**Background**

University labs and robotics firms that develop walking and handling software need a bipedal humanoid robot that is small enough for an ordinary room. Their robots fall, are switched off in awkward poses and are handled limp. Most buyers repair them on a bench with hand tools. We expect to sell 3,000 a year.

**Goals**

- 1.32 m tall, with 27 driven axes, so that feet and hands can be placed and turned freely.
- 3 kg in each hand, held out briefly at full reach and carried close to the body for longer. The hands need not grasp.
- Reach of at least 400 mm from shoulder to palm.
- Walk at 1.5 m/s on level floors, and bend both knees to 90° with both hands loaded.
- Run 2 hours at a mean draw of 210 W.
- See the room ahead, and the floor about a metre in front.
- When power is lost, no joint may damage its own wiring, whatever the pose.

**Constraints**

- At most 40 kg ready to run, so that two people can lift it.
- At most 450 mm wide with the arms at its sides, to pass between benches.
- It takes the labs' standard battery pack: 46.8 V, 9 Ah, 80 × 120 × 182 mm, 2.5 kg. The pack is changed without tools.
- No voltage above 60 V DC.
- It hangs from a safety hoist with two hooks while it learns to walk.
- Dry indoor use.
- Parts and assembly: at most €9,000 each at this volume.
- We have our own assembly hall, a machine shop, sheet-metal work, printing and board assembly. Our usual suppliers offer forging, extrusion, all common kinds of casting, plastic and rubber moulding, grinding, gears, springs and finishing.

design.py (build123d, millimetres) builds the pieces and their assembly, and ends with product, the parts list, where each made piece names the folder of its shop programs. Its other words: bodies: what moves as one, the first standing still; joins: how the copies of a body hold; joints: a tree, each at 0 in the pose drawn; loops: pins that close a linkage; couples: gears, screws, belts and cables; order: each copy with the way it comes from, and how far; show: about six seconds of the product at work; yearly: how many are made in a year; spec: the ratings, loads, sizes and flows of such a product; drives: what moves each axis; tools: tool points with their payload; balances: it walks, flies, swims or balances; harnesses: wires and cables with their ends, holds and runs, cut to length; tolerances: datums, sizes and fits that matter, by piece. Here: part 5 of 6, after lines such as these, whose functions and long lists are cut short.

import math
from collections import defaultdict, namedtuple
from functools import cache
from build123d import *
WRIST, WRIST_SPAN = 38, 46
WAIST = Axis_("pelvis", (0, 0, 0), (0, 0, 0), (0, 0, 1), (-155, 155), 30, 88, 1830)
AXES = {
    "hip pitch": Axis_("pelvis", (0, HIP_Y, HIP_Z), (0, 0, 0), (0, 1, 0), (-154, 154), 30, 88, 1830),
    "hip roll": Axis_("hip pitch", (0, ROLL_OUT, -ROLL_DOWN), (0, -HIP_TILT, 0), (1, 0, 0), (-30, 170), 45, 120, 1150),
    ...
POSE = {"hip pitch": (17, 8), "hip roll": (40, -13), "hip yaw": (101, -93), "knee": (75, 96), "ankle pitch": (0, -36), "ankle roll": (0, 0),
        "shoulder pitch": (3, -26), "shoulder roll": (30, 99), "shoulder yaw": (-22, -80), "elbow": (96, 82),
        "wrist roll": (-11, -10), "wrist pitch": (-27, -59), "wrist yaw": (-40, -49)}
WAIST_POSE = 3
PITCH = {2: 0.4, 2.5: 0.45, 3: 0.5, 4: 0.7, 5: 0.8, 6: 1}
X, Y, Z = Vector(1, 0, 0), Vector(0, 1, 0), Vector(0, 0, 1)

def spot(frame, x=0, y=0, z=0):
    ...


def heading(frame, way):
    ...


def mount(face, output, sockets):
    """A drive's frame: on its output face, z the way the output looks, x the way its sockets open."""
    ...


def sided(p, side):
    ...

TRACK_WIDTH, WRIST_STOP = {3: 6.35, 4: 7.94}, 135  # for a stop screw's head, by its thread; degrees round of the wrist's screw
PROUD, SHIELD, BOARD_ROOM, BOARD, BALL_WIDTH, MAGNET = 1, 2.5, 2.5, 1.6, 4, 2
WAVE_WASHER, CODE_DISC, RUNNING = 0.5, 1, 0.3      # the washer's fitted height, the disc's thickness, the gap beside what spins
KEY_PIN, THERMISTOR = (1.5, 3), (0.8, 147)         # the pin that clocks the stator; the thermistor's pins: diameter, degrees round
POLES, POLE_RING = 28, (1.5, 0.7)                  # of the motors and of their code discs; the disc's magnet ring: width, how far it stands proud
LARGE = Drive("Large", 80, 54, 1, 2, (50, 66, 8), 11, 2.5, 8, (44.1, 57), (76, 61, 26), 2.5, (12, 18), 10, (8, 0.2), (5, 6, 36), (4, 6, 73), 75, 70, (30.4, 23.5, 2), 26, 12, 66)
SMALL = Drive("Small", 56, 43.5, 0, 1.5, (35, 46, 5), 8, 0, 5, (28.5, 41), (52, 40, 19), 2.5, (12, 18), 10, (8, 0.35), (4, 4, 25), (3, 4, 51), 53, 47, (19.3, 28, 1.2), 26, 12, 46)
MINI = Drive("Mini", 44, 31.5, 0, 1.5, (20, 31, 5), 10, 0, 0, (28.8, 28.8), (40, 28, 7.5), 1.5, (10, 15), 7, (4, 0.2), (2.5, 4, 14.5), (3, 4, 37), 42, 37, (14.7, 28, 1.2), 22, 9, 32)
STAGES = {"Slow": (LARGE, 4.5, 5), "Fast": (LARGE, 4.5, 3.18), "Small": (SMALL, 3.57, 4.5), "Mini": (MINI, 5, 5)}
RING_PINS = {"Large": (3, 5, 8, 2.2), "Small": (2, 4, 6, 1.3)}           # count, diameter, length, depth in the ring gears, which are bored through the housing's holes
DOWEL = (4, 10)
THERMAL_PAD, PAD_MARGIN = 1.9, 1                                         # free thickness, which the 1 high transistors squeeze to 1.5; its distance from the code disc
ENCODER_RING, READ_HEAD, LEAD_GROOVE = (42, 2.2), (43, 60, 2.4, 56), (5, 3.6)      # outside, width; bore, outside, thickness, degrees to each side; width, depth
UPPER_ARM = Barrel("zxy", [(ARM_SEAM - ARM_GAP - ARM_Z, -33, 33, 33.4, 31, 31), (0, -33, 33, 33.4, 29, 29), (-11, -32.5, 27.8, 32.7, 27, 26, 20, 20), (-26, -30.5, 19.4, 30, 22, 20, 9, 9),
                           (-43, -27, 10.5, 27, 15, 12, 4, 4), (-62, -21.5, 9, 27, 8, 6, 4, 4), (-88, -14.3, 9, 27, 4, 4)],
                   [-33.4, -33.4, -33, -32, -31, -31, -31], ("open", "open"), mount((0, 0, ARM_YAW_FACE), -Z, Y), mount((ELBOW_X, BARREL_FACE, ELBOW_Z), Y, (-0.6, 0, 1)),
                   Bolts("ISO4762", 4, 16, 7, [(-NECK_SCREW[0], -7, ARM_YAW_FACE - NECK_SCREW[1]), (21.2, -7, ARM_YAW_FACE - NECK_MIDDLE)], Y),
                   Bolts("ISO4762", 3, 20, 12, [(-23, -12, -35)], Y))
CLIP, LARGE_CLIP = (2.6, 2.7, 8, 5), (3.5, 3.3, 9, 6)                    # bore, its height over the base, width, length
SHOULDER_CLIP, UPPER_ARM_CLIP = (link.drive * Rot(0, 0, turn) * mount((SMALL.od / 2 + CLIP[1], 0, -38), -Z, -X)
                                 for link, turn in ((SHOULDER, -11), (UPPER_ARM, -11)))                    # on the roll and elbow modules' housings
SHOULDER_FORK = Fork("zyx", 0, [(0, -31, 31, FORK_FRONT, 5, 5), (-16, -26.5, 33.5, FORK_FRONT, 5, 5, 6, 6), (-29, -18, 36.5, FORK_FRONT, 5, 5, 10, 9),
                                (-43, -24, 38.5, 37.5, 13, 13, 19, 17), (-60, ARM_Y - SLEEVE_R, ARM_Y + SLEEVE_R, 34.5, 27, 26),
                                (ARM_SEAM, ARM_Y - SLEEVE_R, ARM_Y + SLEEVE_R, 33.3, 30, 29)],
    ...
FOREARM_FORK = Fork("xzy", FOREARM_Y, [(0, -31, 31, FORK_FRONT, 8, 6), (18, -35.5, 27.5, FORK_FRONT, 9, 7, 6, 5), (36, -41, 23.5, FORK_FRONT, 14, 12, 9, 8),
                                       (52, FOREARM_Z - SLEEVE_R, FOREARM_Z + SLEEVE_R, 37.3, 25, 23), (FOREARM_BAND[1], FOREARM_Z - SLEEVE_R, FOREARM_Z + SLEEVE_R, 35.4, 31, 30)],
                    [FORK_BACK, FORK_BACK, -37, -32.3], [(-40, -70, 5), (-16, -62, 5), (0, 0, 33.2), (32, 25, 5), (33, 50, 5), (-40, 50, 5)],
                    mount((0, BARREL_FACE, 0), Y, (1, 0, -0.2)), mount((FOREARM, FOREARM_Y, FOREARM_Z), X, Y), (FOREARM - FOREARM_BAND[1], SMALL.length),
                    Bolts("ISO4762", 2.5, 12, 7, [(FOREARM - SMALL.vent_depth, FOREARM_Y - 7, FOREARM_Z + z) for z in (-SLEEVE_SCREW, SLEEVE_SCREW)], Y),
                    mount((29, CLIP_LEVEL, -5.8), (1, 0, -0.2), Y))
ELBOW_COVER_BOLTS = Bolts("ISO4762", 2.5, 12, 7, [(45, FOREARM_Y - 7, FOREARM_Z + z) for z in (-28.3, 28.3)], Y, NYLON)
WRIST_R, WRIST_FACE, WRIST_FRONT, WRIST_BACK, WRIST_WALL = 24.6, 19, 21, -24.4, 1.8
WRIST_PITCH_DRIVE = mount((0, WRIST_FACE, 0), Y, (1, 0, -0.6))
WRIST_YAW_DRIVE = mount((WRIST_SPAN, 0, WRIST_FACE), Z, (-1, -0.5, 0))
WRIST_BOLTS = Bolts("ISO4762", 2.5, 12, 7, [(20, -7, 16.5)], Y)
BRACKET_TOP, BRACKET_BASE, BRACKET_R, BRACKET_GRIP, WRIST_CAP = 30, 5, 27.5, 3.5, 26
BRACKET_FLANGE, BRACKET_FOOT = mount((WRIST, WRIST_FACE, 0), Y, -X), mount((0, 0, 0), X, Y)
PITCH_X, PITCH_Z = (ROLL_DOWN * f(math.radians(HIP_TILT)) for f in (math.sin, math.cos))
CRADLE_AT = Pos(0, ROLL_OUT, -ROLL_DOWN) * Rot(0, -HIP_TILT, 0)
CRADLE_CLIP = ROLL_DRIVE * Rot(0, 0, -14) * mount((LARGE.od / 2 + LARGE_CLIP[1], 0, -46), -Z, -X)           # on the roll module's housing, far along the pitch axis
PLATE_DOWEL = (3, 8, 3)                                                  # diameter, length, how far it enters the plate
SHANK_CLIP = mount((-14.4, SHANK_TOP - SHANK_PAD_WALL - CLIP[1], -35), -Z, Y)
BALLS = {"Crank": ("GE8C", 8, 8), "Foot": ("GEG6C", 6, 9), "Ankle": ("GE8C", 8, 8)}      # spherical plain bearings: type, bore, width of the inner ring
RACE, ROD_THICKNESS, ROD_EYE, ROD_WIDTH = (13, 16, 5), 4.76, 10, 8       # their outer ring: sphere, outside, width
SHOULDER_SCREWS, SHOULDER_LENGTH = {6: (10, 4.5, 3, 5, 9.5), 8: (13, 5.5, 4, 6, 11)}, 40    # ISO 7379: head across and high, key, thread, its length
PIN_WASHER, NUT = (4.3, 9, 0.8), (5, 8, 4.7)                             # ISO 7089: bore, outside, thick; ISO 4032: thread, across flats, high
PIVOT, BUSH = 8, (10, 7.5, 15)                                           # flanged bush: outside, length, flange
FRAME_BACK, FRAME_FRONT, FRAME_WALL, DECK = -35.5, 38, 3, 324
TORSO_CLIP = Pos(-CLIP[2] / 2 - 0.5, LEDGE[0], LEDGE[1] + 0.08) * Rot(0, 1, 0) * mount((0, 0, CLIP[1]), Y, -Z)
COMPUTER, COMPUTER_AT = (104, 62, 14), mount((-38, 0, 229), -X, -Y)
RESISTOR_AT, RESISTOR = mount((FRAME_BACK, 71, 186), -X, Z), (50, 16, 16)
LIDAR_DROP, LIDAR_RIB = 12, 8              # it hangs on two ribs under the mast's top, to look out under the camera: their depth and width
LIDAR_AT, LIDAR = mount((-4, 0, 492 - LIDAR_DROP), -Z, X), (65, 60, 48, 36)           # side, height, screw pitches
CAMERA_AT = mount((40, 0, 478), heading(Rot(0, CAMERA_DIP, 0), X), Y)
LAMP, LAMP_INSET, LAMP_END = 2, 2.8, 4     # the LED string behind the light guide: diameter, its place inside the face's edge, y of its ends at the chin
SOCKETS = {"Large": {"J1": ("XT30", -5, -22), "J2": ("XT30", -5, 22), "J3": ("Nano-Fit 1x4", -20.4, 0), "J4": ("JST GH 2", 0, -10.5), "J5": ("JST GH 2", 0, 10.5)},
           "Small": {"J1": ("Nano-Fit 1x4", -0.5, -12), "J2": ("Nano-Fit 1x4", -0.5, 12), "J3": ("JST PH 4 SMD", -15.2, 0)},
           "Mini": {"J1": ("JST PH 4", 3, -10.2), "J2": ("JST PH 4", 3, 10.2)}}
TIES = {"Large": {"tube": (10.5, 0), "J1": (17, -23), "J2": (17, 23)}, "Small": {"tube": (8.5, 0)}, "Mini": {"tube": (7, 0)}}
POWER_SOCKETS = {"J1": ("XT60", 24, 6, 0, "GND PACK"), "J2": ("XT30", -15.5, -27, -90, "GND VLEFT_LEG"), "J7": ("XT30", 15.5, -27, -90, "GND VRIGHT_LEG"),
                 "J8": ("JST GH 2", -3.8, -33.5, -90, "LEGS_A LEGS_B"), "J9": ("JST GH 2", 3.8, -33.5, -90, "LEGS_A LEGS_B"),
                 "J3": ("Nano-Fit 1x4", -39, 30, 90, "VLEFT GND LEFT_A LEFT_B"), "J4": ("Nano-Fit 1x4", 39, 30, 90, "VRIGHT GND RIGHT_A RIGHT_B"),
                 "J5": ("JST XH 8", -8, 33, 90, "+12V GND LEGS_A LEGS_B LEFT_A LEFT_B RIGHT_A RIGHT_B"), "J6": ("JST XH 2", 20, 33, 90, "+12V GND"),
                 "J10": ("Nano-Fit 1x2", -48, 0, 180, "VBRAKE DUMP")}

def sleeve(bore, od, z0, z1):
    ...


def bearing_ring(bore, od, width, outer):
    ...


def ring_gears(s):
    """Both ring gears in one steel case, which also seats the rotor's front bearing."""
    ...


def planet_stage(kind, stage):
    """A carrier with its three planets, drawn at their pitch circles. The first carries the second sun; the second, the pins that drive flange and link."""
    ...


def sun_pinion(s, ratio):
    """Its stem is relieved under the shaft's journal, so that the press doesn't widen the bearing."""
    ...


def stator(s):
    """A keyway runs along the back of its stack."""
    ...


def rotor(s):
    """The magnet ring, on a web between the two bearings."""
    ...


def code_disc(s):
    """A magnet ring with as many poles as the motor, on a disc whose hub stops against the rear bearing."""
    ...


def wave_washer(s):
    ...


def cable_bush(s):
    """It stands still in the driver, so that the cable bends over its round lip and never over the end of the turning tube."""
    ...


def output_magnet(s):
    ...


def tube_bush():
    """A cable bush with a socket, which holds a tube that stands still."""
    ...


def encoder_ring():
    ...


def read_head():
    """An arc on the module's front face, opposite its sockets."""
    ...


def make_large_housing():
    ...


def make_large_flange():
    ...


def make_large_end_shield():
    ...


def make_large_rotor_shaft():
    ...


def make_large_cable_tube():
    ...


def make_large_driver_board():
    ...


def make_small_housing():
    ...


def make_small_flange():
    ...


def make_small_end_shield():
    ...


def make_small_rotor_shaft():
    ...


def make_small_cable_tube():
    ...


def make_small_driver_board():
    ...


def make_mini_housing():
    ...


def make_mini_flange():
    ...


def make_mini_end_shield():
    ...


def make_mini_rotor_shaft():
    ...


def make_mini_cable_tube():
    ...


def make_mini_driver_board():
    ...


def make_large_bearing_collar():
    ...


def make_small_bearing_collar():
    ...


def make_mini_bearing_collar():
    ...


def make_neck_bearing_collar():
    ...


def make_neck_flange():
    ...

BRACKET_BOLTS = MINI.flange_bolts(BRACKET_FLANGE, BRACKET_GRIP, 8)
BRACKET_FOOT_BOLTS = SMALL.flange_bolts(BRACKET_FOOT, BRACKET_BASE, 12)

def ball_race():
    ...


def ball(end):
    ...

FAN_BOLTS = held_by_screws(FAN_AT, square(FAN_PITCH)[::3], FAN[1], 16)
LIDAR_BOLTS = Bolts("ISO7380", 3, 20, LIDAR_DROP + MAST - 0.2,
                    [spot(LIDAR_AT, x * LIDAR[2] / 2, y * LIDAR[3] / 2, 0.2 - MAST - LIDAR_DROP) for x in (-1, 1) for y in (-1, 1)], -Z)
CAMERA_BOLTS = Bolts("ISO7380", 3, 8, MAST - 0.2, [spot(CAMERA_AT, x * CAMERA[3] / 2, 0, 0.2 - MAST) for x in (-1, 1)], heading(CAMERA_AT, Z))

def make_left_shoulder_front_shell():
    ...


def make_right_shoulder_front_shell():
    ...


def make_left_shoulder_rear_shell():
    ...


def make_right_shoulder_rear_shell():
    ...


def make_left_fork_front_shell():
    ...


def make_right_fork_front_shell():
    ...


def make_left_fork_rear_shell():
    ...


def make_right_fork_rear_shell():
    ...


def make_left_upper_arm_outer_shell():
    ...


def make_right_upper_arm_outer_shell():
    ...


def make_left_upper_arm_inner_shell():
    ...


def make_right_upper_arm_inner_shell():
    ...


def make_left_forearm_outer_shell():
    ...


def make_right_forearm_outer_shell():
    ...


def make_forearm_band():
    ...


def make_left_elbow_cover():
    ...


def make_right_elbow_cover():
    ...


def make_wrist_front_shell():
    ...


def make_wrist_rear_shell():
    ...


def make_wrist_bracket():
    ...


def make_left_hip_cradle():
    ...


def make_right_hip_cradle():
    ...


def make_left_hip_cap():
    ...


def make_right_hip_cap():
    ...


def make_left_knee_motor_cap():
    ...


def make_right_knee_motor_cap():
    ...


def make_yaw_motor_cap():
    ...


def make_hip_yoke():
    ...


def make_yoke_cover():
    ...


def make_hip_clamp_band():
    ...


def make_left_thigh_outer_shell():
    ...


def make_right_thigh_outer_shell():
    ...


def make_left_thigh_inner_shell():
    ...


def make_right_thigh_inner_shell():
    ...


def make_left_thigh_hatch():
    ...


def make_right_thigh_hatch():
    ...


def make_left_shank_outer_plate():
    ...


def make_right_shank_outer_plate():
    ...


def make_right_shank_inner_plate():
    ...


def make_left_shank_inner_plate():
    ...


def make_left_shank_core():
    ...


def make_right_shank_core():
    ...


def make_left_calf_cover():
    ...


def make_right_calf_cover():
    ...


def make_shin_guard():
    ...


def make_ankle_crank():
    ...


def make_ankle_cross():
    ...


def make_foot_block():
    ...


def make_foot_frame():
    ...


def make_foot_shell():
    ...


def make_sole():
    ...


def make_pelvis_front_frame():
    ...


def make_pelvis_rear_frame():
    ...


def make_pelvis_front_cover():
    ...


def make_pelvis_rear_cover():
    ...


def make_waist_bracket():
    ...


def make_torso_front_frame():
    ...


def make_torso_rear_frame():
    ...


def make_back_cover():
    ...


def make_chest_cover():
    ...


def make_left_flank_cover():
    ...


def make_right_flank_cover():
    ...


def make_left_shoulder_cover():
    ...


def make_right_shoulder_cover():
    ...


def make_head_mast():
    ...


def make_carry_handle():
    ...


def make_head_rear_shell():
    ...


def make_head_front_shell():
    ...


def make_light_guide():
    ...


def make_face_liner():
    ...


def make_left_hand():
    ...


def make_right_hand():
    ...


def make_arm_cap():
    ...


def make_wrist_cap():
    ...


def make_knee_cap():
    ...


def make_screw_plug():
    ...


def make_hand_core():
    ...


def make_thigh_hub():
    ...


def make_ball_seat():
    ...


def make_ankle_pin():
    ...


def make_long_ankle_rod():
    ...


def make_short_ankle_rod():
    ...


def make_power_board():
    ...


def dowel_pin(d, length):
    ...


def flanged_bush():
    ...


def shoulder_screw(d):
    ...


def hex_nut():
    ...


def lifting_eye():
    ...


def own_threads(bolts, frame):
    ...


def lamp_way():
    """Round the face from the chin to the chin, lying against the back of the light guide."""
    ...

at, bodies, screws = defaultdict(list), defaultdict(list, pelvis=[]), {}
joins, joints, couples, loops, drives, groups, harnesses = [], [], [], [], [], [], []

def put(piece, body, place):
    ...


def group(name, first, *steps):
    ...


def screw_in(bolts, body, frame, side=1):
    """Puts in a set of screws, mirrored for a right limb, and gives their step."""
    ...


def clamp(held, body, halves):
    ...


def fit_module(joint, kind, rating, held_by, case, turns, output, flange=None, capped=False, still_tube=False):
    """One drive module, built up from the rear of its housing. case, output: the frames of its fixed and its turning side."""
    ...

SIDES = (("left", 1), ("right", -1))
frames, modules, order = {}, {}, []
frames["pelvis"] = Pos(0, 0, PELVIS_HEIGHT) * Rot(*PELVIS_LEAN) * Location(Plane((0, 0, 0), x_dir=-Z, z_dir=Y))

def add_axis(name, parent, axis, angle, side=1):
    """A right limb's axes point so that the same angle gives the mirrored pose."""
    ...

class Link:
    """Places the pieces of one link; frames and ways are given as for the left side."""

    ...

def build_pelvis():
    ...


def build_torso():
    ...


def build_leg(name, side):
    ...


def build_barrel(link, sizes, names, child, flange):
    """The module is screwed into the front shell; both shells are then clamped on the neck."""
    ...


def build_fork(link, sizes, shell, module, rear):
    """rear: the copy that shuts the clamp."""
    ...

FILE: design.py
def build_arm(name, side):
    """It is built outward from the shoulder, since the upper arm shuts round the fork's sleeve. Both arms have the same wrist."""
    fork, arm, forearm = (Link(f"{name} {axis}", side) for axis in ("shoulder roll", "shoulder yaw", "elbow"))
    bracket, wrist, hand = (Link(f"{name} wrist {axis}") for axis in ("roll", "pitch", "yaw"))
    palm = put(f"{name.title()} hand", hand.body, hand.frame * Pos(WRIST, 0, 0))
    hand.frame = hand.frame * mount((WRIST, 0, 0), Y, -X)
    brackets, core = [link.put("Wrist bracket") for link in (bracket, hand)], hand.put("Hand core", BRACKET_FOOT)
    joins.append([palm, core, "glue"])
    case = group(f"{name} wrist", wrist.put("Wrist front shell"), wrist.step(fit_wrist_pitch(bracket, wrist), -Y), wrist.screw(MINI.case_bolts(WRIST_PITCH_DRIVE)),
                 wrist.step(wrist.drive(hand, "Mini", WRIST_YAW_DRIVE, BRACKET_FLANGE), -Y), wrist.step(wrist.put("Wrist rear shell"), -Y), wrist.screw(WRIST_BOLTS),
                 wrist.screw(MINI.case_bolts(WRIST_YAW_DRIVE)))
    whole_hand = group(f"{name} hand", brackets[1], hand.step(core, -X), hand.screw(BRACKET_FOOT_BOLTS), hand.step(palm, -X))
    caps = [link.fix("Wrist cap", BRACKET_FLANGE * Pos(0, 0, BRACKET_TOP - WRIST_FACE - 1), copy, "glue") for link, copy in zip((bracket, hand), brackets)]
    yaw = fork.drive(arm, "Small", SHOULDER_FORK.drive, UPPER_ARM.neck, flange="Neck flange")
    limb = build_barrel(arm, UPPER_ARM, ("upper arm outer shell", "upper arm inner shell"), forearm, FOREARM_FORK.flange)
    roll = group(f"{name} wrist with its roll module", forearm.drive(bracket, "Small", FOREARM_FORK.drive, BRACKET_FOOT),
                 screw_in(SMALL.stop_bolt(WRIST_STOP + 180 * (side < 0)), forearm.body, forearm.place(FOREARM_FORK.drive)),
                 bracket.step(brackets[0], X), bracket.screw(BRACKET_FOOT_BOLTS), bracket.step(case, -Y), bracket.screw(BRACKET_BOLTS))
    band = put("Forearm band", forearm.body, forearm.place(FOREARM_FORK.drive) * FOREARM_FORK.drive.inverse())
    limb += [*build_fork(forearm, FOREARM_FORK, "forearm outer shell", roll, band), forearm.step(forearm.handed("elbow cover"), -Y), forearm.screw(ELBOW_COVER_BOLTS),
             hand.step(whole_hand, Y), hand.screw(BRACKET_BOLTS), *caps]
    return build_fork(fork, SHOULDER_FORK, "fork front shell", yaw, fork.handed("fork rear shell")) + limb


def fit_wrist_pitch(bracket, wrist):
    """This module rides in the link that it turns."""
    modules[wrist.body] = fit_module(wrist.body, "Mini", AXES["wrist pitch"], wrist.body, wrist.place(WRIST_PITCH_DRIVE), bracket.body, bracket.place(BRACKET_FLANGE))
    return modules[wrist.body].group


add_axis("waist", "pelvis", WAIST, WAIST_POSE)
for limb, hand_sign in SIDES:
    for axis_name, axis_sizes in AXES.items():
        carried_by = axis_sizes.parent if axis_sizes.parent in frames else f"{limb} {axis_sizes.parent}"
        add_axis(f"{limb} {axis_name}", carried_by, axis_sizes, POSE[axis_name][hand_sign < 0], hand_sign)
order += build_pelvis() + build_torso()
for limb, hand_sign in SIDES:
    order += build_leg(limb, hand_sign)
order.append(Link("waist").step(Link("waist").put("Battery"), Y, 190))
joins.append(["Battery-1", "Torso rear frame-1", "snap"])          # the pack's own sprung catch, which its finger latches draw back
for limb, hand_sign in SIDES:
    order += build_arm(limb, hand_sign)
clamp(modules["waist"].housing, "pelvis", "frame")
for limb, _ in SIDES:
    clamp(modules[f"{limb} hip pitch"].housing, "pelvis", "frame")
    clamp(modules[f"{limb} hip yaw"].housing, f"{limb} hip roll", "Hip")
    clamp(modules[f"{limb} shoulder yaw"].housing, f"{limb} shoulder roll", "shell")
    for half in ("shell", "band"):
        clamp(modules[f"{limb} wrist roll"].housing, f"{limb} elbow", half)
# Thigh shells, torso frames, shoulder and upper arm shells are clamps too, on hub, housing and neck: slit at the bore, they close on a heel
# beyond it. Only their screws are listed


# ================================================================ wiring
# Rails. PACK: battery, 46.8 V, 25 A without end; its BMS is main fuse and switch, and its button cuts all drives.
#   The remote's stop reaches the computer by radio, which then has every driver damp its motor.
#   When the supply fails, a capacitor on each driver keeps its three lower transistors on for at least a minute, which shorts the motor's windings.
#   VLEFT_LEG (with the waist) and VRIGHT_LEG, 12 A slow fuses: each leg's large drivers in a chain. Ankles and pelvis IMU branch off behind 6 A.
#   VLEFT and VRIGHT, 6 A slow fuses: each arm's small drivers in a chain. The wrists branch off behind 2 A.
#   VBRAKE: above 58 V the power board leads what the motors give back into the brake resistor, 715 W.
#   +12V, 3 A, from the power board's converter: computer and fan; the computer feeds lidar, camera, microphones, lamp and speaker.
# Each motor's pins are soldered into its own driver, which also carries both encoders (at shoulder pitch the output's
#   read head is a unit of its own, on the driver's 2 A branch). Legs and arms have RS-485 pairs to the computer.
# A cable is plugged and tied to one of its two drivers on the bench. Its other end is threaded through the axis and the link,
# gets its plugs, and is plugged when the link is in place. It is held on both sides of its joint, and the fine-stranded wires twist between.
# They are unsleeved there, so that each twists by itself, and slide in the tubes' PTFE lining. Each is fixed with its joint at mid travel.
# On the stretch along the axis: hip pitch 1900 degrees a metre, hip roll 1550, shoulder pitch 1900 and shoulder roll 2100, in AWG20,
# which bears 2550; waist 1400 and hip yaw 1200, in AWG16, which bears 1710.
BUS_NETS = ["VBAT", "GND", "BUS_A", "BUS_B"]
GAUGES = {"Large": (16, 28, 12), "Small": (20, 26, 6), "Mini": (26, 28, 2)}        # power, data, amps
STRANDED = {"hip roll": (2, 20), "hip yaw": (2, 20)}                               # these cross the hip's short axes: wires side by side for each pole, their gauge
DATA_SOCKETS, TIE_HEIGHTS = {"J1": "J4", "J2": "J5"}, {"Large": 2.8, "Small": 2.2, "Mini": 1.6}
Hold = namedtuple("Hold", "piece at along by", defaults=["tape"])
Port = namedtuple("Port", "ends runs stop pins nets")                              # a cable's plugs, the runs from them, where the cable goes on, and its four contacts


def in_clip(frame):
    return Hold("cable clip", frame.position, heading(frame, Z), "clip")


def over_fork(link):
    """Behind the clip lies a loop, so that the module can be plugged before it goes into its saddle."""
    return [in_clip(link.clip), *[spot(link.drive, x, y, -50) for x, y in ((31, -3), (27, -16), (21, -9), (21, 5), (15, 12))]]


# Where each cable is led in the link that follows the named axis
WAYS = {"hip pitch": [*[spot(CRADLE_AT, *p) for p in ((PITCH_X, -46, 30), (5, -34, 31), (-2, -25, 35.5))], in_clip(CRADLE_AT * CRADLE_CLIP), spot(CRADLE_AT, -31.5, -16, 34.5)],
        "hip roll": [(34, 0, -1), (42, 0, -9), Hold("hip yoke", (44, 1.3, -26), (0.1, 0, -1), "tie"), (48, 3, -38), (54, 11, -50), (51, 19, -58)],
        "hip yaw": [(0, 0, -10), (-10, 0, -70), Hold("outer shell", (-19.6, 4, -127), (-0.2, -0.4, -1), "tie"), (-26, -12, -141), (-35, -26, -155), (-43, -33.5, -164)],
        "knee": [(-1, 30, -2), (-5, 33.5, -11), in_clip(SHANK_CLIP), (-10, 28, -50), (-8, 10, -56), Hold("small housing", (-7.5, -14, -62.5), -Y), (-7, -29, -66)],
        "upper crank": [(-6, -31.5, -96), (-18, -25, -98), Hold("shank core", (-16.2, -2, -100), (0.1, 1, -0.2)), (-19, 16, -106), (-20, 28, -121), (-15, 31.5, -141)],
        "shoulder pitch": [(0, 2, 0), (-1, 10, 4), (-6, 16, 8), in_clip(SHOULDER_CLIP), (-21, 17.8, 8.5), (-24.5, 15, 0), (-23.5, 15, -9)],
        "shoulder roll": [(29, 0, -1.5), (31.5, 0, -9), in_clip(SHOULDER_FORK.clip), (31.5, 2, -37), (27, 16, -46), (17, 28, -53), (15, 28, -62), (19, 21, -63.5), (13, 18, -64)],
        "shoulder yaw": [(0, 0, -17), (0, 1, -30), (-1.5, 2, -44), (-4, -2.5, -55), in_clip(UPPER_ARM_CLIP), (-8, -24, -64)],
        "elbow": [(1.5, 29, 0), (9, 31.5, -2), *over_fork(FOREARM_FORK)],
        "wrist roll": [(3, 0, 0), (9, 7, 0), Hold("wrist bracket", (9.4, 15, 0), Y, "tie"), (17, 23.7, 0), (31, 23.7, 0), (37, 21.5, 0)],
        "wrist pitch": [(18, -19, -4), (21, -17, -12), (25, -11, -18)]}
BEHIND_SHOULDER = [(-16, 44, 286), (-20, 22, 274), (-18, 10, 268), (-11, 5.5, 266), in_clip(TORSO_CLIP), (-2, 34, 271)]
# The free lengths between the plugs and holds of each harness, in the order of its runs; both sides are cut alike.
TAILS = [13, 20]                           # to a large driver's power and data plugs
CUT_LENGTHS = {"waist": [162, 39, 63, 35, 29, 35, 29, *TAILS, *TAILS], "hip pitch": [*TAILS, 62, *TAILS], "hip roll": [*TAILS, 39, 117, 40, *TAILS],
               "hip yaw": [*TAILS, 39, 112, 52, *TAILS], "knee": [*TAILS, 39, 212, 86, *TAILS], "upper crank": [50, 112, 65, 33], "lower crank": [55, 85],
               "shoulder pitch": [65, 90], "shoulder encoder": [35, 55], "shoulder roll": [76, 112, 43], "shoulder yaw": [24, 85, 88], "elbow": [24, 116, 36],
               "wrist roll": [24, 90, 85],
               "wrist pitch": [50, 80, 85, 22], "wrist yaw": [55], "battery": [50], "brake": [37], "computer": [27], "fan": [45], "pelvis IMU": [90], "speaker": [75],
               "lidar": [125, 95, 85], "depth camera": [135, 95, 75, 60], "microphone array": [135, 90, 125, 22], "face lamp": [120, 100]}


def led(link, points):
    def placed(p):
        if not isinstance(p, Hold):
            return spot(link.frame, *sided(p, link.side))
        carriers = [copy for copy in bodies[link.body] if p.piece in copy.lower()]
        carrier = carriers[-1 if p.by == "clip" and link.side < 0 else 0]
        how = {"tie": {"tie": carrier}, "clip": {"by": carrier}}.get(p.by, {"by": p.by, "on": carrier})
        return {**how, "at": placed(p.at), "along": heading(link.frame, sided(p.along, link.side))}

    return [placed(p) for p in points]


def over_driver(module, x, y, height):
    return spot(module.frame, x, y, -module.size.board_front - BOARD - height)


def driver_tie(module, place, height, on_bench):
    return {"tie": module.board, "at": over_driver(module, *TIES[module.size.name][place], height), "along": heading(module.frame, X), **({"after": module.board} if on_bench else {})}


def through(module):
    return [spot(module.frame, z=-depth) for depth in (module.size.length - 4, module.size.length / 2, 3)]


def plug(board, ref, on_bench=False):
    return {"board": board, "ref": ref, "keyed": "by the cable's length", **({"after": board} if on_bench else {"fitted_in_place": True})}


def port(key, module, ref, on_bench):
    """Power and data have a plug each on the large drivers, and share one elsewhere."""
    if SOCKETS[module.size.name][ref][0] != "XT30":
        return Port({key: plug(module.board, ref, on_bench)}, [], key, [f"{key}.{k}" for k in (1, 2, 3, 4)], ["VBRANCH" if ref == "J3" else "VBAT", *BUS_NETS[1:]])
    return twin_port(key, module.board, ref, DATA_SOCKETS[ref], driver_tie(module, ref, TIE_HEIGHTS["Large"], on_bench), BUS_NETS, on_bench)


def twin_port(key, board, power, data, hold, nets, on_bench=False):
    ends = {f"{key} power": plug(board, power, on_bench), f"{key} data": plug(board, data, on_bench)}
    return Port(ends, [(None, [end, hold]) for end in ends], hold, [f"{key} power.2", f"{key} power.1", f"{key} data.1", f"{key} data.2"], nets)


def bus_wires(start, end, size, stranded=None):
    power, data, amps = GAUGES[size.name]
    count, power = stranded or (1, power)
    kinds = [(count, power, colour, amps / count) for colour in ("red", "black")] + [(1, data, colour, 0.05) for colour in ("yellow", "green")]
    return [[a if a == b else f"{a}>{b}", pin_a, pin_b, f"AWG{gauge} PTFE flex {colour}", current]
            for a, b, pin_a, pin_b, (wires, gauge, colour, current) in zip(start.nets, end.nets, start.pins, end.pins, kinds) for _ in range(wires)]


def harness(name, after, ends, runs, wires):
    """A run is its cover and its way: names of ends, holds, and points between them."""
    lengths, holds, ways = iter(CUT_LENGTHS[name.removeprefix("left ").removeprefix("right ")]), [], []
    for cover, stops in runs:
        via = []
        for k, stop in enumerate(stops, 1):
            if isinstance(stop, dict):
                holds += [stop] * (stop not in holds)
                stop = f"hold {holds.index(stop) + 1}"
            via += [stop, next(lengths)] if isinstance(stop, str) and k < len(stops) else [stop]
        ways.append({"via": via, **({"cover": cover} if cover else {})})
    harnesses.append({"name": name, "after": after, "ends": ends, "holds": {f"hold {k}": hold for k, hold in enumerate(holds, 1)}, "runs": ways, "wires": wires})


def bus(name, after, start, way, end, size, stranded=None):
    harness(name, after, {**start.ends, **end.ends}, [*start.runs, ("twisted", [start.stop, *way, end.stop]), *end.runs], bus_wires(start, end, size, stranded))


def wire_chain(name, side, chain, taken):
    """taken: the socket by which the bus enters the first driver."""
    for axis, onward in zip(chain, chain[1:]):
        source, target = modules[f"{name} {axis}"], modules[f"{name} {onward}"]
        way = led(Link(f"{name} {'knee' if axis == 'upper crank' else axis}", 1 if "wrist" in axis else side), WAYS[axis])
        out = "J3" if source.size is not target.size else "J1" if taken == "J2" else "J2"
        from_target, crosses = onward in ("hip yaw", "wrist pitch"), axis not in ("upper crank", "wrist pitch")       # these two drivers are shut in on the bench
        if onward == "wrist pitch":
            way = [{**stop, "after": stop["tie"]} if isinstance(stop, dict) else stop for stop in way]
            way += [*through(target)[::-1], driver_tie(target, "tube", TIE_HEIGHTS["Mini"], True), over_driver(target, 14, 5, 2.4)]
        taken = "J2" if spot(target.frame.inverse(), *way[-1]).Y > 0 else "J1"
        if axis == "shoulder pitch":
            way = [*led(Link("waist", side), BEHIND_SHOULDER), *through(source), *way]
        elif crosses:
            across = SOCKETS[source.size.name][out][2]
            loop = [over_driver(source, x, y, 2.8) for x, y in ([(4 + abs(across), across / 2)] if across else [(0, 4.8), (11, 7), (19, 4)])]
            way = [*loop, driver_tie(source, "tube", TIE_HEIGHTS[target.size.name], not from_target), *through(source), *way]
        after = {"hip yaw": "leg", "upper crank": "calf", "shoulder roll": "shoulder pitch barrel", "shoulder yaw": "shoulder roll fork",
                 "elbow": "shoulder yaw barrel", "wrist roll": "elbow fork", "wrist pitch": "wrist"}.get(onward, f"{onward} module")
        bus(f"{name} {onward}", f"@{name} {after}", port("out", source, out, crosses and not from_target), way, port("in", target, taken, from_target), target.size,
            STRANDED.get(onward))


def wire_encoder(name, side):
    """The read head's leads lie along their module, in the saddle's groove, and end on its driver's fused branch."""
    module, head, x = modules[f"{name} shoulder pitch"], f"Shoulder encoder head-{1 + (side < 0)}", -SMALL.od / 2 - 1.3
    back = heading(module.frame, -Z)
    leads = {"on": head, "by": "lead", "at": spot(module.frame, x, 0, -PROUD), "out": back, "row": heading(module.frame, Y)}
    start = port("in", module, "J3", False)
    way = [{"by": "tape", "on": module.housing, "at": spot(module.frame, x, 0, -35), "along": back},
           *[over_driver(module, across, 0, height) for across, height in ((x, 2), (-24, 10), (-13, 12.5), (-7.5, 8))]]
    bus(f"{name} shoulder encoder", head, Port({"head": leads}, [], "head", [f"head.{k}" for k in (1, 2, 3, 4)], start.nets), way, start, MINI)


def wire_limbs(name, side):
    ref, shoulder = "J3" if side > 0 else "J4", modules[f"{name} shoulder pitch"]
    start = Port({"out": plug("Power board-1", ref)}, [], "out", [f"out.{k}" for k in (1, 2, 3, 4)], POWER_SOCKETS[ref][4].split())
    way = led(Link("waist", side), [(-45, 41, 184), (-42, 54.5, 202), Hold("rear frame", (-37.2, 55, 226), Z), (-42, 57, 257), (-39, 47, 269)])
    taken = "J2" if spot(shoulder.frame.inverse(), *way[-1]).Y > 0 else "J1"
    bus(f"{name} shoulder pitch", "Power board-1", start, way, port("in", shoulder, taken, True), SMALL)
    wire_encoder(name, side)
    wire_chain(name, side, list(AXES)[6:], taken)
    wire_chain(name, side, ["hip pitch", "hip roll", "hip yaw", "knee", "upper crank", "lower crank"], "J1" if side > 0 else "J2")


def wire_waist():
    """Both legs' feeds pass the waist's axis; the left one serves the waist driver on its way."""
    waist, pelvis = modules["waist"], Link("pelvis")
    hips = [port("hip", modules[f"{name} hip pitch"], ref, True) for name, ref in (("left", "J1"), ("right", "J2"))]
    bar, *down = led(Link("waist"), [Hold("rear frame", (-34, 0, 74), (1, 0, -0.7), "tie"), (-14, 0, 68), (0, 0, 52), (0, 0, 30)])
    feeds = [twin_port(key, "Power board-1", power, data, bar, [*POWER_SOCKETS[power][4].split()[::-1], *POWER_SOCKETS[data][4].split()], True)
             for key, power, data in (("left", "J2", "J8"), ("right", "J7", "J9"))]
    driver, tie = port("waist", waist, "J1", True), driver_tie(waist, "tube", 3.2, False)
    ports = [*feeds, driver, hips[1]]
    ends = {key: {**end, "fitted_in_place": p in feeds} for p in ports for key, end in p.ends.items()}
    runs = [(None, [bar, *down, *through(waist)[::-1], tie]), ("twisted", [tie, over_driver(waist, 26, -11, 2.8), driver.stop]),
            ("twisted", [tie, *led(pelvis, [(28, 0, -58), (35, -3, -70), (27, -4, -80)]), hips[1].stop])]
    harness("waist", "@spine", ends, runs + [run for p in ports for run in p.runs], bus_wires(feeds[0], driver, LARGE) + bus_wires(feeds[1], hips[1], LARGE))
    bus("left hip pitch", modules["right hip pitch"].group, port("waist", waist, "J2", False), led(pelvis, [(28, 20, -56), (36, 9, -68), (27, 4, -80)]), hips[0], LARGE)

def wire_trunk():
    torso, pelvis = Link("waist"), Link("pelvis")

    def end(copy, by, p, out, row, link=torso):
        return {"on": f"{copy}-1", "by": by, "at": spot(link.frame, *p), "out": heading(link.frame, out), "row": heading(link.frame, row),
                **({"fitted_in_place": True, "keyed": "by a coloured sleeve"} if "JST" in by else {})}

    def lead(name, after, a, way, b, nets, gauge, amps, cover="twisted", signals=28):
        colours = ["black", "red"] if nets.startswith("GND") else ["red", "black", "yellow", "green", "blue", "white", "orange", "grey"]
        harness(name, after, {"a": a, "b": b}, [(cover, ["a", *way, "b"])],
                [[net, f"a.{k}", f"b.{k}", f"AWG{gauge if k < 3 else signals} silicone {colours[k - 1]}", amps if k < 3 else 0.05] for k, net in enumerate(nets.split(), 1)])

    lead("battery", "Power board-1", end("Battery socket", "lead", (-46.5, -70, 164), -Z, Y), led(torso, [(-46, -69, 152), (-46, -57, 141)]), plug("Power board-1", "J1"),
         POWER_SOCKETS["J1"][4], 12, 25, None)
    lead("brake", "Brake resistor-1", plug("Power board-1", "J10"), led(torso, [(-44, 68, 141)]), end("Brake resistor", "lead", spot(RESISTOR_AT, -RESISTOR[0] / 2, 0, 8), -Z, Y),
         POWER_SOCKETS["J10"][4], 20, 3.3)
    lead("computer", "Computer-1", plug("Power board-1", "J5"), led(torso, [(-48, 8, 183)]), end("Computer", "JST XH 8", (-45, 8, 198), -Z, Y), POWER_SOCKETS["J5"][4], 22, 2, None)
    lead("fan", "Fan-1", plug("Power board-1", "J6"), led(torso, [(-47, -19, 181), (-57, -13, 196)]), end("Fan", "lead", (-57, -11, 209), -Z, Y), "+12V GND", 26, 0.1)
    hip = modules["left hip pitch"]
    lead("pelvis IMU", hip.group, plug(hip.board, "J3"), led(pelvis, [(-3, 1, -108), (20, 0, -114), (47, 0, -118)]), end("Pelvis IMU", "lead", (53, 0, -102), -Z, Y, pelvis),
         "VBRANCH GND BUS_A BUS_B", 20, 0.05, signals=26)
    lead("speaker", "Speaker-1", end("Computer", "JST GH 2", (-45, 0, 260), Z, Y), led(torso, [(-41, 0, 272), (-20, 0, 276)]), end("Speaker", "solder", (22, 0, 280), -X, Y),
         "SPK+ SPK-", 26, 0.8)
    heads = (("Lidar", "+12V GND TX+ TX- RX+ RX-", -25, (-2.5, -2.5), (-4, -32.5, 476 - LIDAR_DROP), -Y, X,
              [Hold("mast", (-17, -3.1, 358), (-0.4, 0, 1)), (-25, -10, 380), (-34, -15.5, 410), Hold("mast", (-41, -14.7, 440), Z), (-41, -24, 454), (-28, -42, 462), (-10, -49, 468)]),
             ("Depth camera", "+5V GND D+ D-", 25, (2.5, 2.5), spot(CAMERA_AT, 36), -heading(CAMERA_AT, Z), heading(CAMERA_AT, Y),
              [Hold("mast", (-14, 2.9, 359), (-0.5, 0, 1)), (-24, 10, 379), (-31, 15.5, 406), Hold("mast", (-41, 14.5, 440), Z), (-41, 23, 461), Hold("lidar", (-8, 33.9, 467), X), (18, 38, 482), (30, 37, 489)]),
             ("Microphone array", "+5V GND D+ D-", 11, (-2.5, 2.5), (35, 0, 499.6), -X, Y,
              [Hold("mast", (-26.7, 10.5, 365), Z), (-36, 15.5, 394), Hold("mast", (-53, 14.2, 440), Z), (-53, 15.5, 466), (-48, 14.5, 492), (-35, 7, 500), Hold("mast", (14, 0, 498.4), X)]),
             ("Face lamp", "+12V GND", -11, (2.5, -2.5), lamp_way()[-1] - X * (LAMP / 2), Vector(-0.8, 0, -0.6), Y,
              [(2, -11, 340), Hold("mast", (7, -14.3, 346.4), (0.8, 0, 0.6)), (20, -17, 360), (12, -10, 374), (12, 6, 378), (26, 7, 380), (38, -3, 382)]))
    for unit, nets, y, hole, p, out, row, way in heads:
        kind = f"JST GH {len(nets.split())}"
        points = [(-42, y, 274), (-20, 0.6 * y, 292), (*hole, DECK - 10), (*hole, DECK + 10), *way]
        lead(unit.lower(), "Head rear shell-1" if unit == "Face lamp" else "Microphone array-1", end("Computer", kind, (-45, y, 260), Z, Y), led(torso, points),
             end(unit, kind if unit in ("Lidar", "Depth camera") else "lead", p, out, row), nets, 26, 0.6)


wire_waist()
wire_trunk()
for limb, hand_sign in SIDES:
    wire_limbs(limb, hand_sign)


# ================================================================ what is made, by material and finish
CAST, PLASTIC, BAR, STAINLESS = "aluminium A380", "PC-ABS", "aluminium 6061-T6", "stainless steel 304"
SILVER, BLACK, BLACK_PLASTIC, HEAD_GREY, ANODISED = "#d3d0cf paint", "#17171a paint", "#1b1b1e plastic", "#2b2d33 plastic", "#17171a anodised"
MADE = {
    (CAST, SILVER): ["Left shoulder front shell", "Right shoulder front shell", "Left shoulder rear shell", "Right shoulder rear shell",
        "Left fork front shell", "Right fork front shell", "Left fork rear shell", "Right fork rear shell", "Left upper arm outer shell",
        "Right upper arm outer shell", "Left upper arm inner shell", "Right upper arm inner shell", "Left forearm outer shell", "Right forearm outer shell",
        "Forearm band", "Wrist front shell", "Wrist rear shell", "Wrist bracket", "Hip yoke", "Hip clamp band",
        "Left thigh outer shell", "Right thigh outer shell", "Left thigh inner shell", "Right thigh inner shell", "Left shank outer plate",
        "Right shank outer plate", "Left shank inner plate", "Right shank inner plate", "Left shank core", "Right shank core"],
    (CAST, BLACK): ["Left hip cradle", "Right hip cradle", "Foot block", "Foot frame", "Pelvis front frame", "Pelvis rear frame", "Waist bracket", "Torso front frame",
        "Torso rear frame", "Head mast", "Carry handle"],
    (PLASTIC, BLACK_PLASTIC): ["Left hip cap", "Right hip cap", "Left knee motor cap", "Right knee motor cap", "Yaw motor cap", "Foot shell",
        "Left elbow cover", "Right elbow cover"],
    (PLASTIC, SILVER): ["Yoke cover", "Left thigh hatch", "Right thigh hatch", "Left calf cover", "Right calf cover", "Shin guard", "Pelvis front cover",
        "Pelvis rear cover", "Back cover", "Chest cover", "Left flank cover", "Right flank cover", "Left shoulder cover", "Right shoulder cover", "Arm cap",
        "Wrist cap", "Knee cap"],
    ("alloy steel 42CrMo4", "nickel"): ["Ankle crank"],
    ("alloy steel 42CrMo4", "#5c5a5d paint"): ["Long ankle rod", "Short ankle rod"],
    (STAINLESS, "stainless steel"): ["Ankle cross", "Large cable tube", "Small cable tube", "Mini cable tube"],
    ("rubber NR", "black rubber"): ["Sole", "Left hand", "Right hand"],
    (PLASTIC, HEAD_GREY): ["Head rear shell", "Head front shell", "Face liner"],
    ("PC", "#8fdcff plastic"): ["Light guide"],
    (BAR, ANODISED): ["Large housing", "Large end shield", "Small housing", "Small end shield", "Mini housing", "Mini end shield", "Hand core"],
    ("aluminium 7075-T6", "aluminium"): ["Large flange", "Small flange", "Mini flange", "Neck flange", "Thigh hub", "Large bearing collar",
        "Small bearing collar", "Mini bearing collar", "Neck bearing collar"],
    ("alloy steel 42CrMo4", "steel"): ["Large rotor shaft", "Small rotor shaft", "Mini rotor shaft", "Ankle pin", "Ball seat"],
    ("FR4", "black plastic"): ["Large driver board", "Small driver board", "Mini driver board", "Power board"],
    ("TPE", "#d3d0cf plastic"): ["Screw plug"],
}
pieces = {name: {"folder": name.lower().replace(" ", "_"), "material": material, "finish": finish} for (material, finish), names in MADE.items() for name in names}


def buy(unit, material, finish, grams, **more):
    pieces.update({name: {"bought": unit, "material": material, "finish": finish, "grams": g, **more} for name, g in grams.items()})


def threads(bores):
    return [{"male": False, "d": b.d, "pitch": PITCH[b.d], "from": b.at, "to": b.at + b.way * b.depth} for b in bores]


for size, bearing, coil, magnets, peak in ((LARGE, 40, 337, 157, 6.5), (SMALL, 13, 124, 54, 1.7), (MINI, 8, 39, 15, 0.35)):
    buy("crossed roller bearing {} x {} x {}, sealed".format(*size.roller), "bearing steel", "steel",
        {f"{size.name} roller bearing {which} ring": bearing for which in ("outer", "inner")})
    buy(f"frameless torque motor {size.stator[0]} x {size.stator[2]}, {POLES} poles, 48 V, {peak} N m peak, with a thermistor in its winding", "steel", "copper", {f"{size.name} stator": coil, f"{size.name} rotor": magnets})
for kind, masses in (("Slow", (87, 32, 75, 4)), ("Fast", (87, 48, 55, 4)), ("Small", (36, 9, 27, 4)), ("Mini", (16, 6, 7, 1))):
    buy(f"two-stage planetary reducer {STAGES[kind][1] * STAGES[kind][2]:.1f}:1, hollow", "hardened steel", "steel",
        dict(zip([f"{kind} {part}" for part in ("ring gears", "first planet stage", "second planet stage", "sun pinion")], masses)))
for kind, size, number in (("Main", LARGE, 6701), ("Mini", MINI, 6700)):
    buy(f"ball bearing {number}-2RS C3 {size.ball[0]} x {size.ball[1]} x {BALL_WIDTH}", "bearing steel", "steel",
        {f"{kind} rotor bearing {which} ring": 1.4 for which in ("outer", "inner")})
    buy(f"magnetic encoder disc {size.disc}, neodymium ring of {POLES} axial poles, on a hub for {size.ball[0]}", "aluminium", "aluminium", {f"{kind} rotor code disc": 1.2})
    buy(f"wave washer for a {size.ball[1]} bore, 1 high when free, 15 N at {WAVE_WASHER}", "spring steel", "steel", {f"{kind} wave washer": 0.1}, flexible=True)
    buy(f"push-in cable bush for a {size.board_bore} hole", "PA6", BLACK_PLASTIC, {f"{kind} cable bush": 0.1})
    buy(f"encoder ring magnet {size.magnet} x {size.tube[0]} x {MAGNET}", "neodymium", "nickel", {f"{kind} output encoder magnet": 0.8})
buy(f"absolute magnetic ring encoder {ENCODER_RING[0]}, bearingless, read head potted, 18 to 60 V, RS-485, with leads", "stainless steel", "blackened steel",
    {"Shoulder encoder ring": 3, "Shoulder encoder head": 4})
buy(f"push-in bush for a {SMALL.board_bore} hole, with a socket for an {SMALL.tube[0]} tube", "PA6", BLACK_PLASTIC, {"Tube bush": 0.2})
for end, (kind, bore, width) in BALLS.items():
    buy(f"spherical plain bearing {kind} {bore} x {RACE[1]} x {width}", "bearing steel", "steel", {f"{end} ball joint race": 3, f"{end} ball joint ball": 5})
for piece, d, grams in (("Lever pin", BALLS["Foot"][1], 13), ("Roll pin", PIVOT, 23)):
    thread, length = SHOULDER_SCREWS[d][3:]
    buy(f"shoulder screw {d} x {SHOULDER_LENGTH} with M{thread} thread, class 12.9, thread lock", "hardened steel", "blackened steel", {piece: grams},
        threads=[{"male": True, "d": thread, "pitch": PITCH[thread], "from": [0, 0, -SHOULDER_LENGTH - length], "to": [0, 0, -SHOULDER_LENGTH]}])
for size, grams in ((LARGE, 1.2), (SMALL, 0.6)):
    buy(f"self-adhesive thermal pad {THERMAL_PAD} thick, 30 Shore 00, 12 W/mK, {size.name.lower()} die-cut", "silicone", "#7fa6c8 plastic", {f"{size.name} thermal pad": grams})
for piece, (bore, *_) in (("Cable clip", CLIP), ("Large cable clip", LARGE_CLIP)):
    buy(f"self-adhesive cable clip for {bore} mm", "PA6", BLACK_PLASTIC, {piece: 0.1})
buy("PTFE-lined collar bush, bore 8, outside 10, 7.5 long", "steel", "steel", {"Flanged bush": 2.3})
buy("lifting eye bolt M6, long shoulder", "steel", "blackened steel", {"Lifting eye": 14}, threads=[{"male": True, "d": 6, "pitch": 1, "from": [0, 0, -8], "to": [0, 0, 0]}])
buy("lithium-ion battery pack 13S 46.8 V 9 Ah 421 Wh, with BMS protection, thermistor, fuse and power switch", "PC-ABS", "#a9aaad plastic", {"Battery": 2500})
buy("blind-mate battery socket 60 V 40 A, with leads", "PA6", BLACK_PLASTIC, {"Battery socket": 22})
buy("eight-core computer module with radio, inertial sensor, amplifier and three RS-485 ports, 12 V 12 W", "aluminium", ANODISED, {"Computer": 150}, threads=threads(own_threads(FAN_BOLTS, COMPUTER_AT)))
buy("aluminium-housed brake resistor 4.7 ohm 50 W, 1250 W for 1 s, with leads", "aluminium", "aluminium", {"Brake resistor": 32})
buy("axial fan 40 x 40 x 10, 12 V 1 W, 11 m3/h", "PBT", BLACK_PLASTIC, {"Fan": 14})
buy("full-range loudspeaker 40 x 40 x 18, 4 ohm, 5 W peak", "steel", "blackened steel", {"Speaker": 30})
buy("360 degree lidar 65 x 65 x 60, field from 7 degrees below level to 52 above when upright, 12 V 6.5 W", "aluminium", "#30343c paint", {"Lidar": 265}, threads=threads(own_threads(LIDAR_BOLTS, LIDAR_AT)))
buy("depth camera 90 x 25 x 25, USB", "aluminium", "aluminium", {"Depth camera": 72}, threads=threads(own_threads(CAMERA_BOLTS, CAMERA_AT)))
buy("six-axis inertial sensor, potted, 18 to 60 V, RS-485", "ABS", BLACK_PLASTIC, {"Pelvis IMU": 5})
buy("array of four microphones, USB", "ABS", BLACK_PLASTIC, {"Microphone array": 6})
buy(f"string of blue micro LEDs in a clear jacket, {LAMP} x 315, 12 V 1 W, with leads", "TPU", "#8fdcff plastic", {"Face lamp": 1.5})
pieces.update({f"{name} ring gear pin": {"bought": f"ISO2338 {d}x{length}"} for name, (_, d, length, _) in RING_PINS.items()})
pieces.update(screws, **{"Dowel pin": {"bought": "ISO2338 {}x{}".format(*DOWEL)}, "Stator key pin": {"bought": "ISO2338 {}x{}".format(*KEY_PIN)},
                         "Plate dowel": {"bought": "ISO2338 {}x{}".format(*PLATE_DOWEL[:2])}, "Nut M5, thread lock": {"bought": "ISO4032 M5"},
                         "Ankle pin washer": {"bought": "ISO7089 M4"}})


if __name__ == "__main__":
    assembly = Compound(children=[
        *[place * make_left_shoulder_front_shell() for place in at["Left shoulder front shell"]],  # Left shoulder front shell
        *[place * make_right_shoulder_front_shell() for place in at["Right shoulder front shell"]],  # Right shoulder front shell
        *[place * make_left_shoulder_rear_shell() for place in at["Left shoulder rear shell"]],  # Left shoulder rear shell
        *[place * make_right_shoulder_rear_shell() for place in at["Right shoulder rear shell"]],  # Right shoulder rear shell
        *[place * make_left_fork_front_shell() for place in at["Left fork front shell"]],  # Left fork front shell
        *[place * make_right_fork_front_shell() for place in at["Right fork front shell"]],  # Right fork front shell
        *[place * make_left_fork_rear_shell() for place in at["Left fork rear shell"]],  # Left fork rear shell
        *[place * make_right_fork_rear_shell() for place in at["Right fork rear shell"]],  # Right fork rear shell
        *[place * make_left_upper_arm_outer_shell() for place in at["Left upper arm outer shell"]],  # Left upper arm outer shell
        *[place * make_right_upper_arm_outer_shell() for place in at["Right upper arm outer shell"]],  # Right upper arm outer shell
        *[place * make_left_upper_arm_inner_shell() for place in at["Left upper arm inner shell"]],  # Left upper arm inner shell
        *[place * make_right_upper_arm_inner_shell() for place in at["Right upper arm inner shell"]],  # Right upper arm inner shell
        *[place * make_left_forearm_outer_shell() for place in at["Left forearm outer shell"]],  # Left forearm outer shell
        *[place * make_right_forearm_outer_shell() for place in at["Right forearm outer shell"]],  # Right forearm outer shell
        *[place * make_forearm_band() for place in at["Forearm band"]],  # Forearm band
        *[place * make_left_elbow_cover() for place in at["Left elbow cover"]],  # Left elbow cover
        *[place * make_right_elbow_cover() for place in at["Right elbow cover"]],  # Right elbow cover
        *[place * make_wrist_front_shell() for place in at["Wrist front shell"]],  # Wrist front shell
        *[place * make_wrist_rear_shell() for place in at["Wrist rear shell"]],  # Wrist rear shell
        *[place * make_wrist_bracket() for place in at["Wrist bracket"]],  # Wrist bracket
        *[place * make_left_hip_cradle() for place in at["Left hip cradle"]],  # Left hip cradle
        *[place * make_right_hip_cradle() for place in at["Right hip cradle"]],  # Right hip cradle
        *[place * make_left_hip_cap() for place in at["Left hip cap"]],  # Left hip cap
        *[place * make_right_hip_cap() for place in at["Right hip cap"]],  # Right hip cap
        *[place * make_left_knee_motor_cap() for place in at["Left knee motor cap"]],  # Left knee motor cap
        *[place * make_right_knee_motor_cap() for place in at["Right knee motor cap"]],  # Right knee motor cap
        *[place * make_yaw_motor_cap() for place in at["Yaw motor cap"]],  # Yaw motor cap
        *[place * make_hip_yoke() for place in at["Hip yoke"]],  # Hip yoke
        *[place * make_yoke_cover() for place in at["Yoke cover"]],  # Yoke cover
        *[place * make_hip_clamp_band() for place in at["Hip clamp band"]],  # Hip clamp band
        *[place * make_left_thigh_outer_shell() for place in at["Left thigh outer shell"]],  # Left thigh outer shell
        *[place * make_right_thigh_outer_shell() for place in at["Right thigh outer shell"]],  # Right thigh outer shell
        *[place * make_left_thigh_inner_shell() for place in at["Left thigh inner shell"]],  # Left thigh inner shell
        *[place * make_right_thigh_inner_shell() for place in at["Right thigh inner shell"]],  # Right thigh inner shell
        *[place * make_left_thigh_hatch() for place in at["Left thigh hatch"]],  # Left thigh hatch
        *[place * make_right_thigh_hatch() for place in at["Right thigh hatch"]],  # Right thigh hatch
        *[place * make_left_shank_outer_plate() for place in at["Left shank outer plate"]],  # Left shank outer plate
        *[place * make_right_shank_outer_plate() for place in at["Right shank outer plate"]],  # Right shank outer plate
        *[place * make_left_shank_inner_plate() for place in at["Left shank inner plate"]],  # Left shank inner plate
        *[place * make_right_shank_inner_plate() for place in at["Right shank inner plate"]],  # Right shank inner plate
        *[place * make_left_shank_core() for place in at["Left shank core"]],  # Left shank core
        *[place * make_right_shank_core() for place in at["Right shank core"]],  # Right shank core
        *[place * make_left_calf_cover() for place in at["Left calf cover"]],  # Left calf cover
        *[place * make_right_calf_cover() for place in at["Right calf cover"]],  # Right calf cover
        *[place * make_shin_guard() for place in at["Shin guard"]],  # Shin guard
        *[place * make_ankle_crank() for place in at["Ankle crank"]],  # Ankle crank
        *[place * make_ankle_cross() for place in at["Ankle cross"]],  # Ankle cross
        *[place * make_foot_block() for place in at["Foot block"]],  # Foot block
        *[place * make_foot_frame() for place in at["Foot frame"]],  # Foot frame
        *[place * make_foot_shell() for place in at["Foot shell"]],  # Foot shell
        *[place * make_sole() for place in at["Sole"]],  # Sole
        *[place * make_pelvis_front_frame() for place in at["Pelvis front frame"]],  # Pelvis front frame
        *[place * make_pelvis_rear_frame() for place in at["Pelvis rear frame"]],  # Pelvis rear frame
        *[place * make_pelvis_front_cover() for place in at["Pelvis front cover"]],  # Pelvis front cover
        *[place * make_pelvis_rear_cover() for place in at["Pelvis rear cover"]],  # Pelvis rear cover
        *[place * make_waist_bracket() for place in at["Waist bracket"]],  # Waist bracket
        *[place * make_torso_front_frame() for place in at["Torso front frame"]],  # Torso front frame
        *[place * make_torso_rear_frame() for place in at["Torso rear frame"]],  # Torso rear frame
        *[place * make_back_cover() for place in at["Back cover"]],  # Back cover
        *[place * make_chest_cover() for place in at["Chest cover"]],  # Chest cover
        *[place * make_left_flank_cover() for place in at["Left flank cover"]],  # Left flank cover
        *[place * make_right_flank_cover() for place in at["Right flank cover"]],  # Right flank cover
        *[place * make_left_shoulder_cover() for place in at["Left shoulder cover"]],  # Left shoulder cover
        *[place * make_right_shoulder_cover() for place in at["Right shoulder cover"]],  # Right shoulder cover
        *[place * make_head_mast() for place in at["Head mast"]],  # Head mast
        *[place * make_carry_handle() for place in at["Carry handle"]],  # Carry handle
        *[place * make_head_rear_shell() for place in at["Head rear shell"]],  # Head rear shell
        *[place * make_head_front_shell() for place in at["Head front shell"]],  # Head front shell
        *[place * make_light_guide() for place in at["Light guide"]],  # Light guide
        *[place * make_face_liner() for place in at["Face liner"]],  # Face liner
        *[place * make_left_hand() for place in at["Left hand"]],  # Left hand
        *[place * make_right_hand() for place in at["Right hand"]],  # Right hand
        *[place * make_arm_cap() for place in at["Arm cap"]],  # Arm cap
        *[place * make_wrist_cap() for place in at["Wrist cap"]],  # Wrist cap
        *[place * make_knee_cap() for place in at["Knee cap"]],  # Knee cap
        *[place * make_large_housing() for place in at["Large housing"]],  # Large housing
        *[place * make_large_end_shield() for place in at["Large end shield"]],  # Large end shield
        *[place * make_large_flange() for place in at["Large flange"]],  # Large flange
        *[place * make_large_rotor_shaft() for place in at["Large rotor shaft"]],  # Large rotor shaft
        *[place * make_large_cable_tube() for place in at["Large cable tube"]],  # Large cable tube
        *[place * make_large_driver_board() for place in at["Large driver board"]],  # Large driver board
        *[place * make_small_housing() for place in at["Small housing"]],  # Small housing
        *[place * make_small_end_shield() for place in at["Small end shield"]],  # Small end shield
        *[place * make_small_flange() for place in at["Small flange"]],  # Small flange
        *[place * make_small_rotor_shaft() for place in at["Small rotor shaft"]],  # Small rotor shaft
        *[place * make_small_cable_tube() for place in at["Small cable tube"]],  # Small cable tube
        *[place * make_small_driver_board() for place in at["Small driver board"]],  # Small driver board
        *[place * make_mini_housing() for place in at["Mini housing"]],  # Mini housing
        *[place * make_mini_end_shield() for place in at["Mini end shield"]],  # Mini end shield
        *[place * make_mini_flange() for place in at["Mini flange"]],  # Mini flange
        *[place * make_mini_rotor_shaft() for place in at["Mini rotor shaft"]],  # Mini rotor shaft
        *[place * make_mini_cable_tube() for place in at["Mini cable tube"]],  # Mini cable tube
        *[place * make_mini_driver_board() for place in at["Mini driver board"]],  # Mini driver board
        *[place * make_neck_flange() for place in at["Neck flange"]],  # Neck flange
        *[place * make_thigh_hub() for place in at["Thigh hub"]],  # Thigh hub
        *[place * make_hand_core() for place in at["Hand core"]],  # Hand core
        *[place * make_ankle_pin() for place in at["Ankle pin"]],  # Ankle pin
        *[place * make_long_ankle_rod() for place in at["Long ankle rod"]],  # Long ankle rod
        *[place * make_short_ankle_rod() for place in at["Short ankle rod"]],  # Short ankle rod
        *[place * make_large_bearing_collar() for place in at["Large bearing collar"]],  # Large bearing collar
        *[place * make_small_bearing_collar() for place in at["Small bearing collar"]],  # Small bearing collar
        *[place * make_mini_bearing_collar() for place in at["Mini bearing collar"]],  # Mini bearing collar
        *[place * make_neck_bearing_collar() for place in at["Neck bearing collar"]],  # Neck bearing collar
        *[place * make_ball_seat() for place in at["Ball seat"]],  # Ball seat
        *[place * make_screw_plug() for place in at["Screw plug"]],  # Screw plug
        *[place * make_power_board() for place in at["Power board"]],  # Power board
        *[place * bearing_ring(*LARGE.roller, True) for place in at["Large roller bearing outer ring"]],  # Large roller bearing outer ring
        *[place * bearing_ring(*LARGE.roller, False) for place in at["Large roller bearing inner ring"]],  # Large roller bearing inner ring
        *[place * stator(LARGE) for place in at["Large stator"]],  # Large stator
        *[place * rotor(LARGE) for place in at["Large rotor"]],  # Large rotor
        *[place * bearing_ring(*SMALL.roller, True) for place in at["Small roller bearing outer ring"]],  # Small roller bearing outer ring
        *[place * bearing_ring(*SMALL.roller, False) for place in at["Small roller bearing inner ring"]],  # Small roller bearing inner ring
        *[place * stator(SMALL) for place in at["Small stator"]],  # Small stator
        *[place * rotor(SMALL) for place in at["Small rotor"]],  # Small rotor
        *[place * bearing_ring(*MINI.roller, True) for place in at["Mini roller bearing outer ring"]],  # Mini roller bearing outer ring
        *[place * bearing_ring(*MINI.roller, False) for place in at["Mini roller bearing inner ring"]],  # Mini roller bearing inner ring
        *[place * stator(MINI) for place in at["Mini stator"]],  # Mini stator
        *[place * rotor(MINI) for place in at["Mini rotor"]],  # Mini rotor
        *[place * bearing_ring(*LARGE.ball, BALL_WIDTH, True) for place in at["Main rotor bearing outer ring"]],  # Main rotor bearing outer ring
        *[place * bearing_ring(*LARGE.ball, BALL_WIDTH, False) for place in at["Main rotor bearing inner ring"]],  # Main rotor bearing inner ring
        *[place * code_disc(LARGE) for place in at["Main rotor code disc"]],  # Main rotor code disc
        *[place * wave_washer(LARGE) for place in at["Main wave washer"]],  # Main wave washer
        *[place * cable_bush(LARGE) for place in at["Main cable bush"]],  # Main cable bush
        *[place * output_magnet(LARGE) for place in at["Main output encoder magnet"]],  # Main output encoder magnet
        *[place * bearing_ring(*MINI.ball, BALL_WIDTH, True) for place in at["Mini rotor bearing outer ring"]],  # Mini rotor bearing outer ring
        *[place * bearing_ring(*MINI.ball, BALL_WIDTH, False) for place in at["Mini rotor bearing inner ring"]],  # Mini rotor bearing inner ring
        *[place * code_disc(MINI) for place in at["Mini rotor code disc"]],  # Mini rotor code disc
        *[place * wave_washer(MINI) for place in at["Mini wave washer"]],  # Mini wave washer
        *[place * cable_bush(MINI) for place in at["Mini cable bush"]],  # Mini cable bush
        *[place * output_magnet(MINI) for place in at["Mini output encoder magnet"]],  # Mini output encoder magnet
        *[place * ring_gears(LARGE) for place in at["Slow ring gears"]],  # Slow ring gears
        *[place * planet_stage("Slow", 0) for place in at["Slow first planet stage"]],  # Slow first planet stage
        *[place * planet_stage("Slow", 1) for place in at["Slow second planet stage"]],  # Slow second planet stage
        *[place * sun_pinion(*STAGES["Slow"][:2]) for place in at["Slow sun pinion"]],  # Slow sun pinion
        *[place * ring_gears(LARGE) for place in at["Fast ring gears"]],  # Fast ring gears
        *[place * planet_stage("Fast", 0) for place in at["Fast first planet stage"]],  # Fast first planet stage
        *[place * planet_stage("Fast", 1) for place in at["Fast second planet stage"]],  # Fast second planet stage
        *[place * sun_pinion(*STAGES["Fast"][:2]) for place in at["Fast sun pinion"]],  # Fast sun pinion
        *[place * ring_gears(SMALL) for place in at["Small ring gears"]],  # Small ring gears
        *[place * planet_stage("Small", 0) for place in at["Small first planet stage"]],  # Small first planet stage
        *[place * planet_stage("Small", 1) for place in at["Small second planet stage"]],  # Small second planet stage
        *[place * sun_pinion(*STAGES["Small"][:2]) for place in at["Small sun pinion"]],  # Small sun pinion
        *[place * ring_gears(MINI) for place in at["Mini ring gears"]],  # Mini ring gears
        *[place * planet_stage("Mini", 0) for place in at["Mini first planet stage"]],  # Mini first planet stage
        *[place * planet_stage("Mini", 1) for place in at["Mini second planet stage"]],  # Mini second planet stage
        *[place * sun_pinion(*STAGES["Mini"][:2]) for place in at["Mini sun pinion"]],  # Mini sun pinion
        *[place * ball_race() for place in at["Crank ball joint race"]],  # Crank ball joint race
        *[place * ball("Crank") for place in at["Crank ball joint ball"]],  # Crank ball joint ball
        *[place * ball_race() for place in at["Foot ball joint race"]],  # Foot ball joint race
        *[place * ball("Foot") for place in at["Foot ball joint ball"]],  # Foot ball joint ball
        *[place * ball_race() for place in at["Ankle ball joint race"]],  # Ankle ball joint race
        *[place * ball("Ankle") for place in at["Ankle ball joint ball"]],  # Ankle ball joint ball
        *[place * flanged_bush() for place in at["Flanged bush"]],  # Flanged bush
        *[place * dowel_pin(*RING_PINS["Large"][1:3]) for place in at["Large ring gear pin"]],  # Large ring gear pin
        *[place * dowel_pin(*RING_PINS["Small"][1:3]) for place in at["Small ring gear pin"]],  # Small ring gear pin
        *[place * tube_bush() for place in at["Tube bush"]],  # Tube bush
        *[place * encoder_ring() for place in at["Shoulder encoder ring"]],  # Shoulder encoder ring
        *[place * read_head() for place in at["Shoulder encoder head"]],  # Shoulder encoder head
        *[place * dowel_pin(*DOWEL) for place in at["Dowel pin"]],  # Dowel pin
        *[place * dowel_pin(*PLATE_DOWEL[:2]) for place in at["Plate dowel"]],  # Plate dowel
        *[place * shoulder_screw(PIVOT) for place in at["Roll pin"]],  # Roll pin
        *[place * shoulder_screw(BALLS["Foot"][1]) for place in at["Lever pin"]],  # Lever pin
        *[place * hex_nut() for place in at["Nut M5, thread lock"]],  # Nut M5, thread lock
        *[place * sleeve(*PIN_WASHER[:2], 0, PIN_WASHER[2]) for place in at["Ankle pin washer"]],  # Ankle pin washer
        *[place * lifting_eye() for place in at["Lifting eye"]],  # Lifting eye
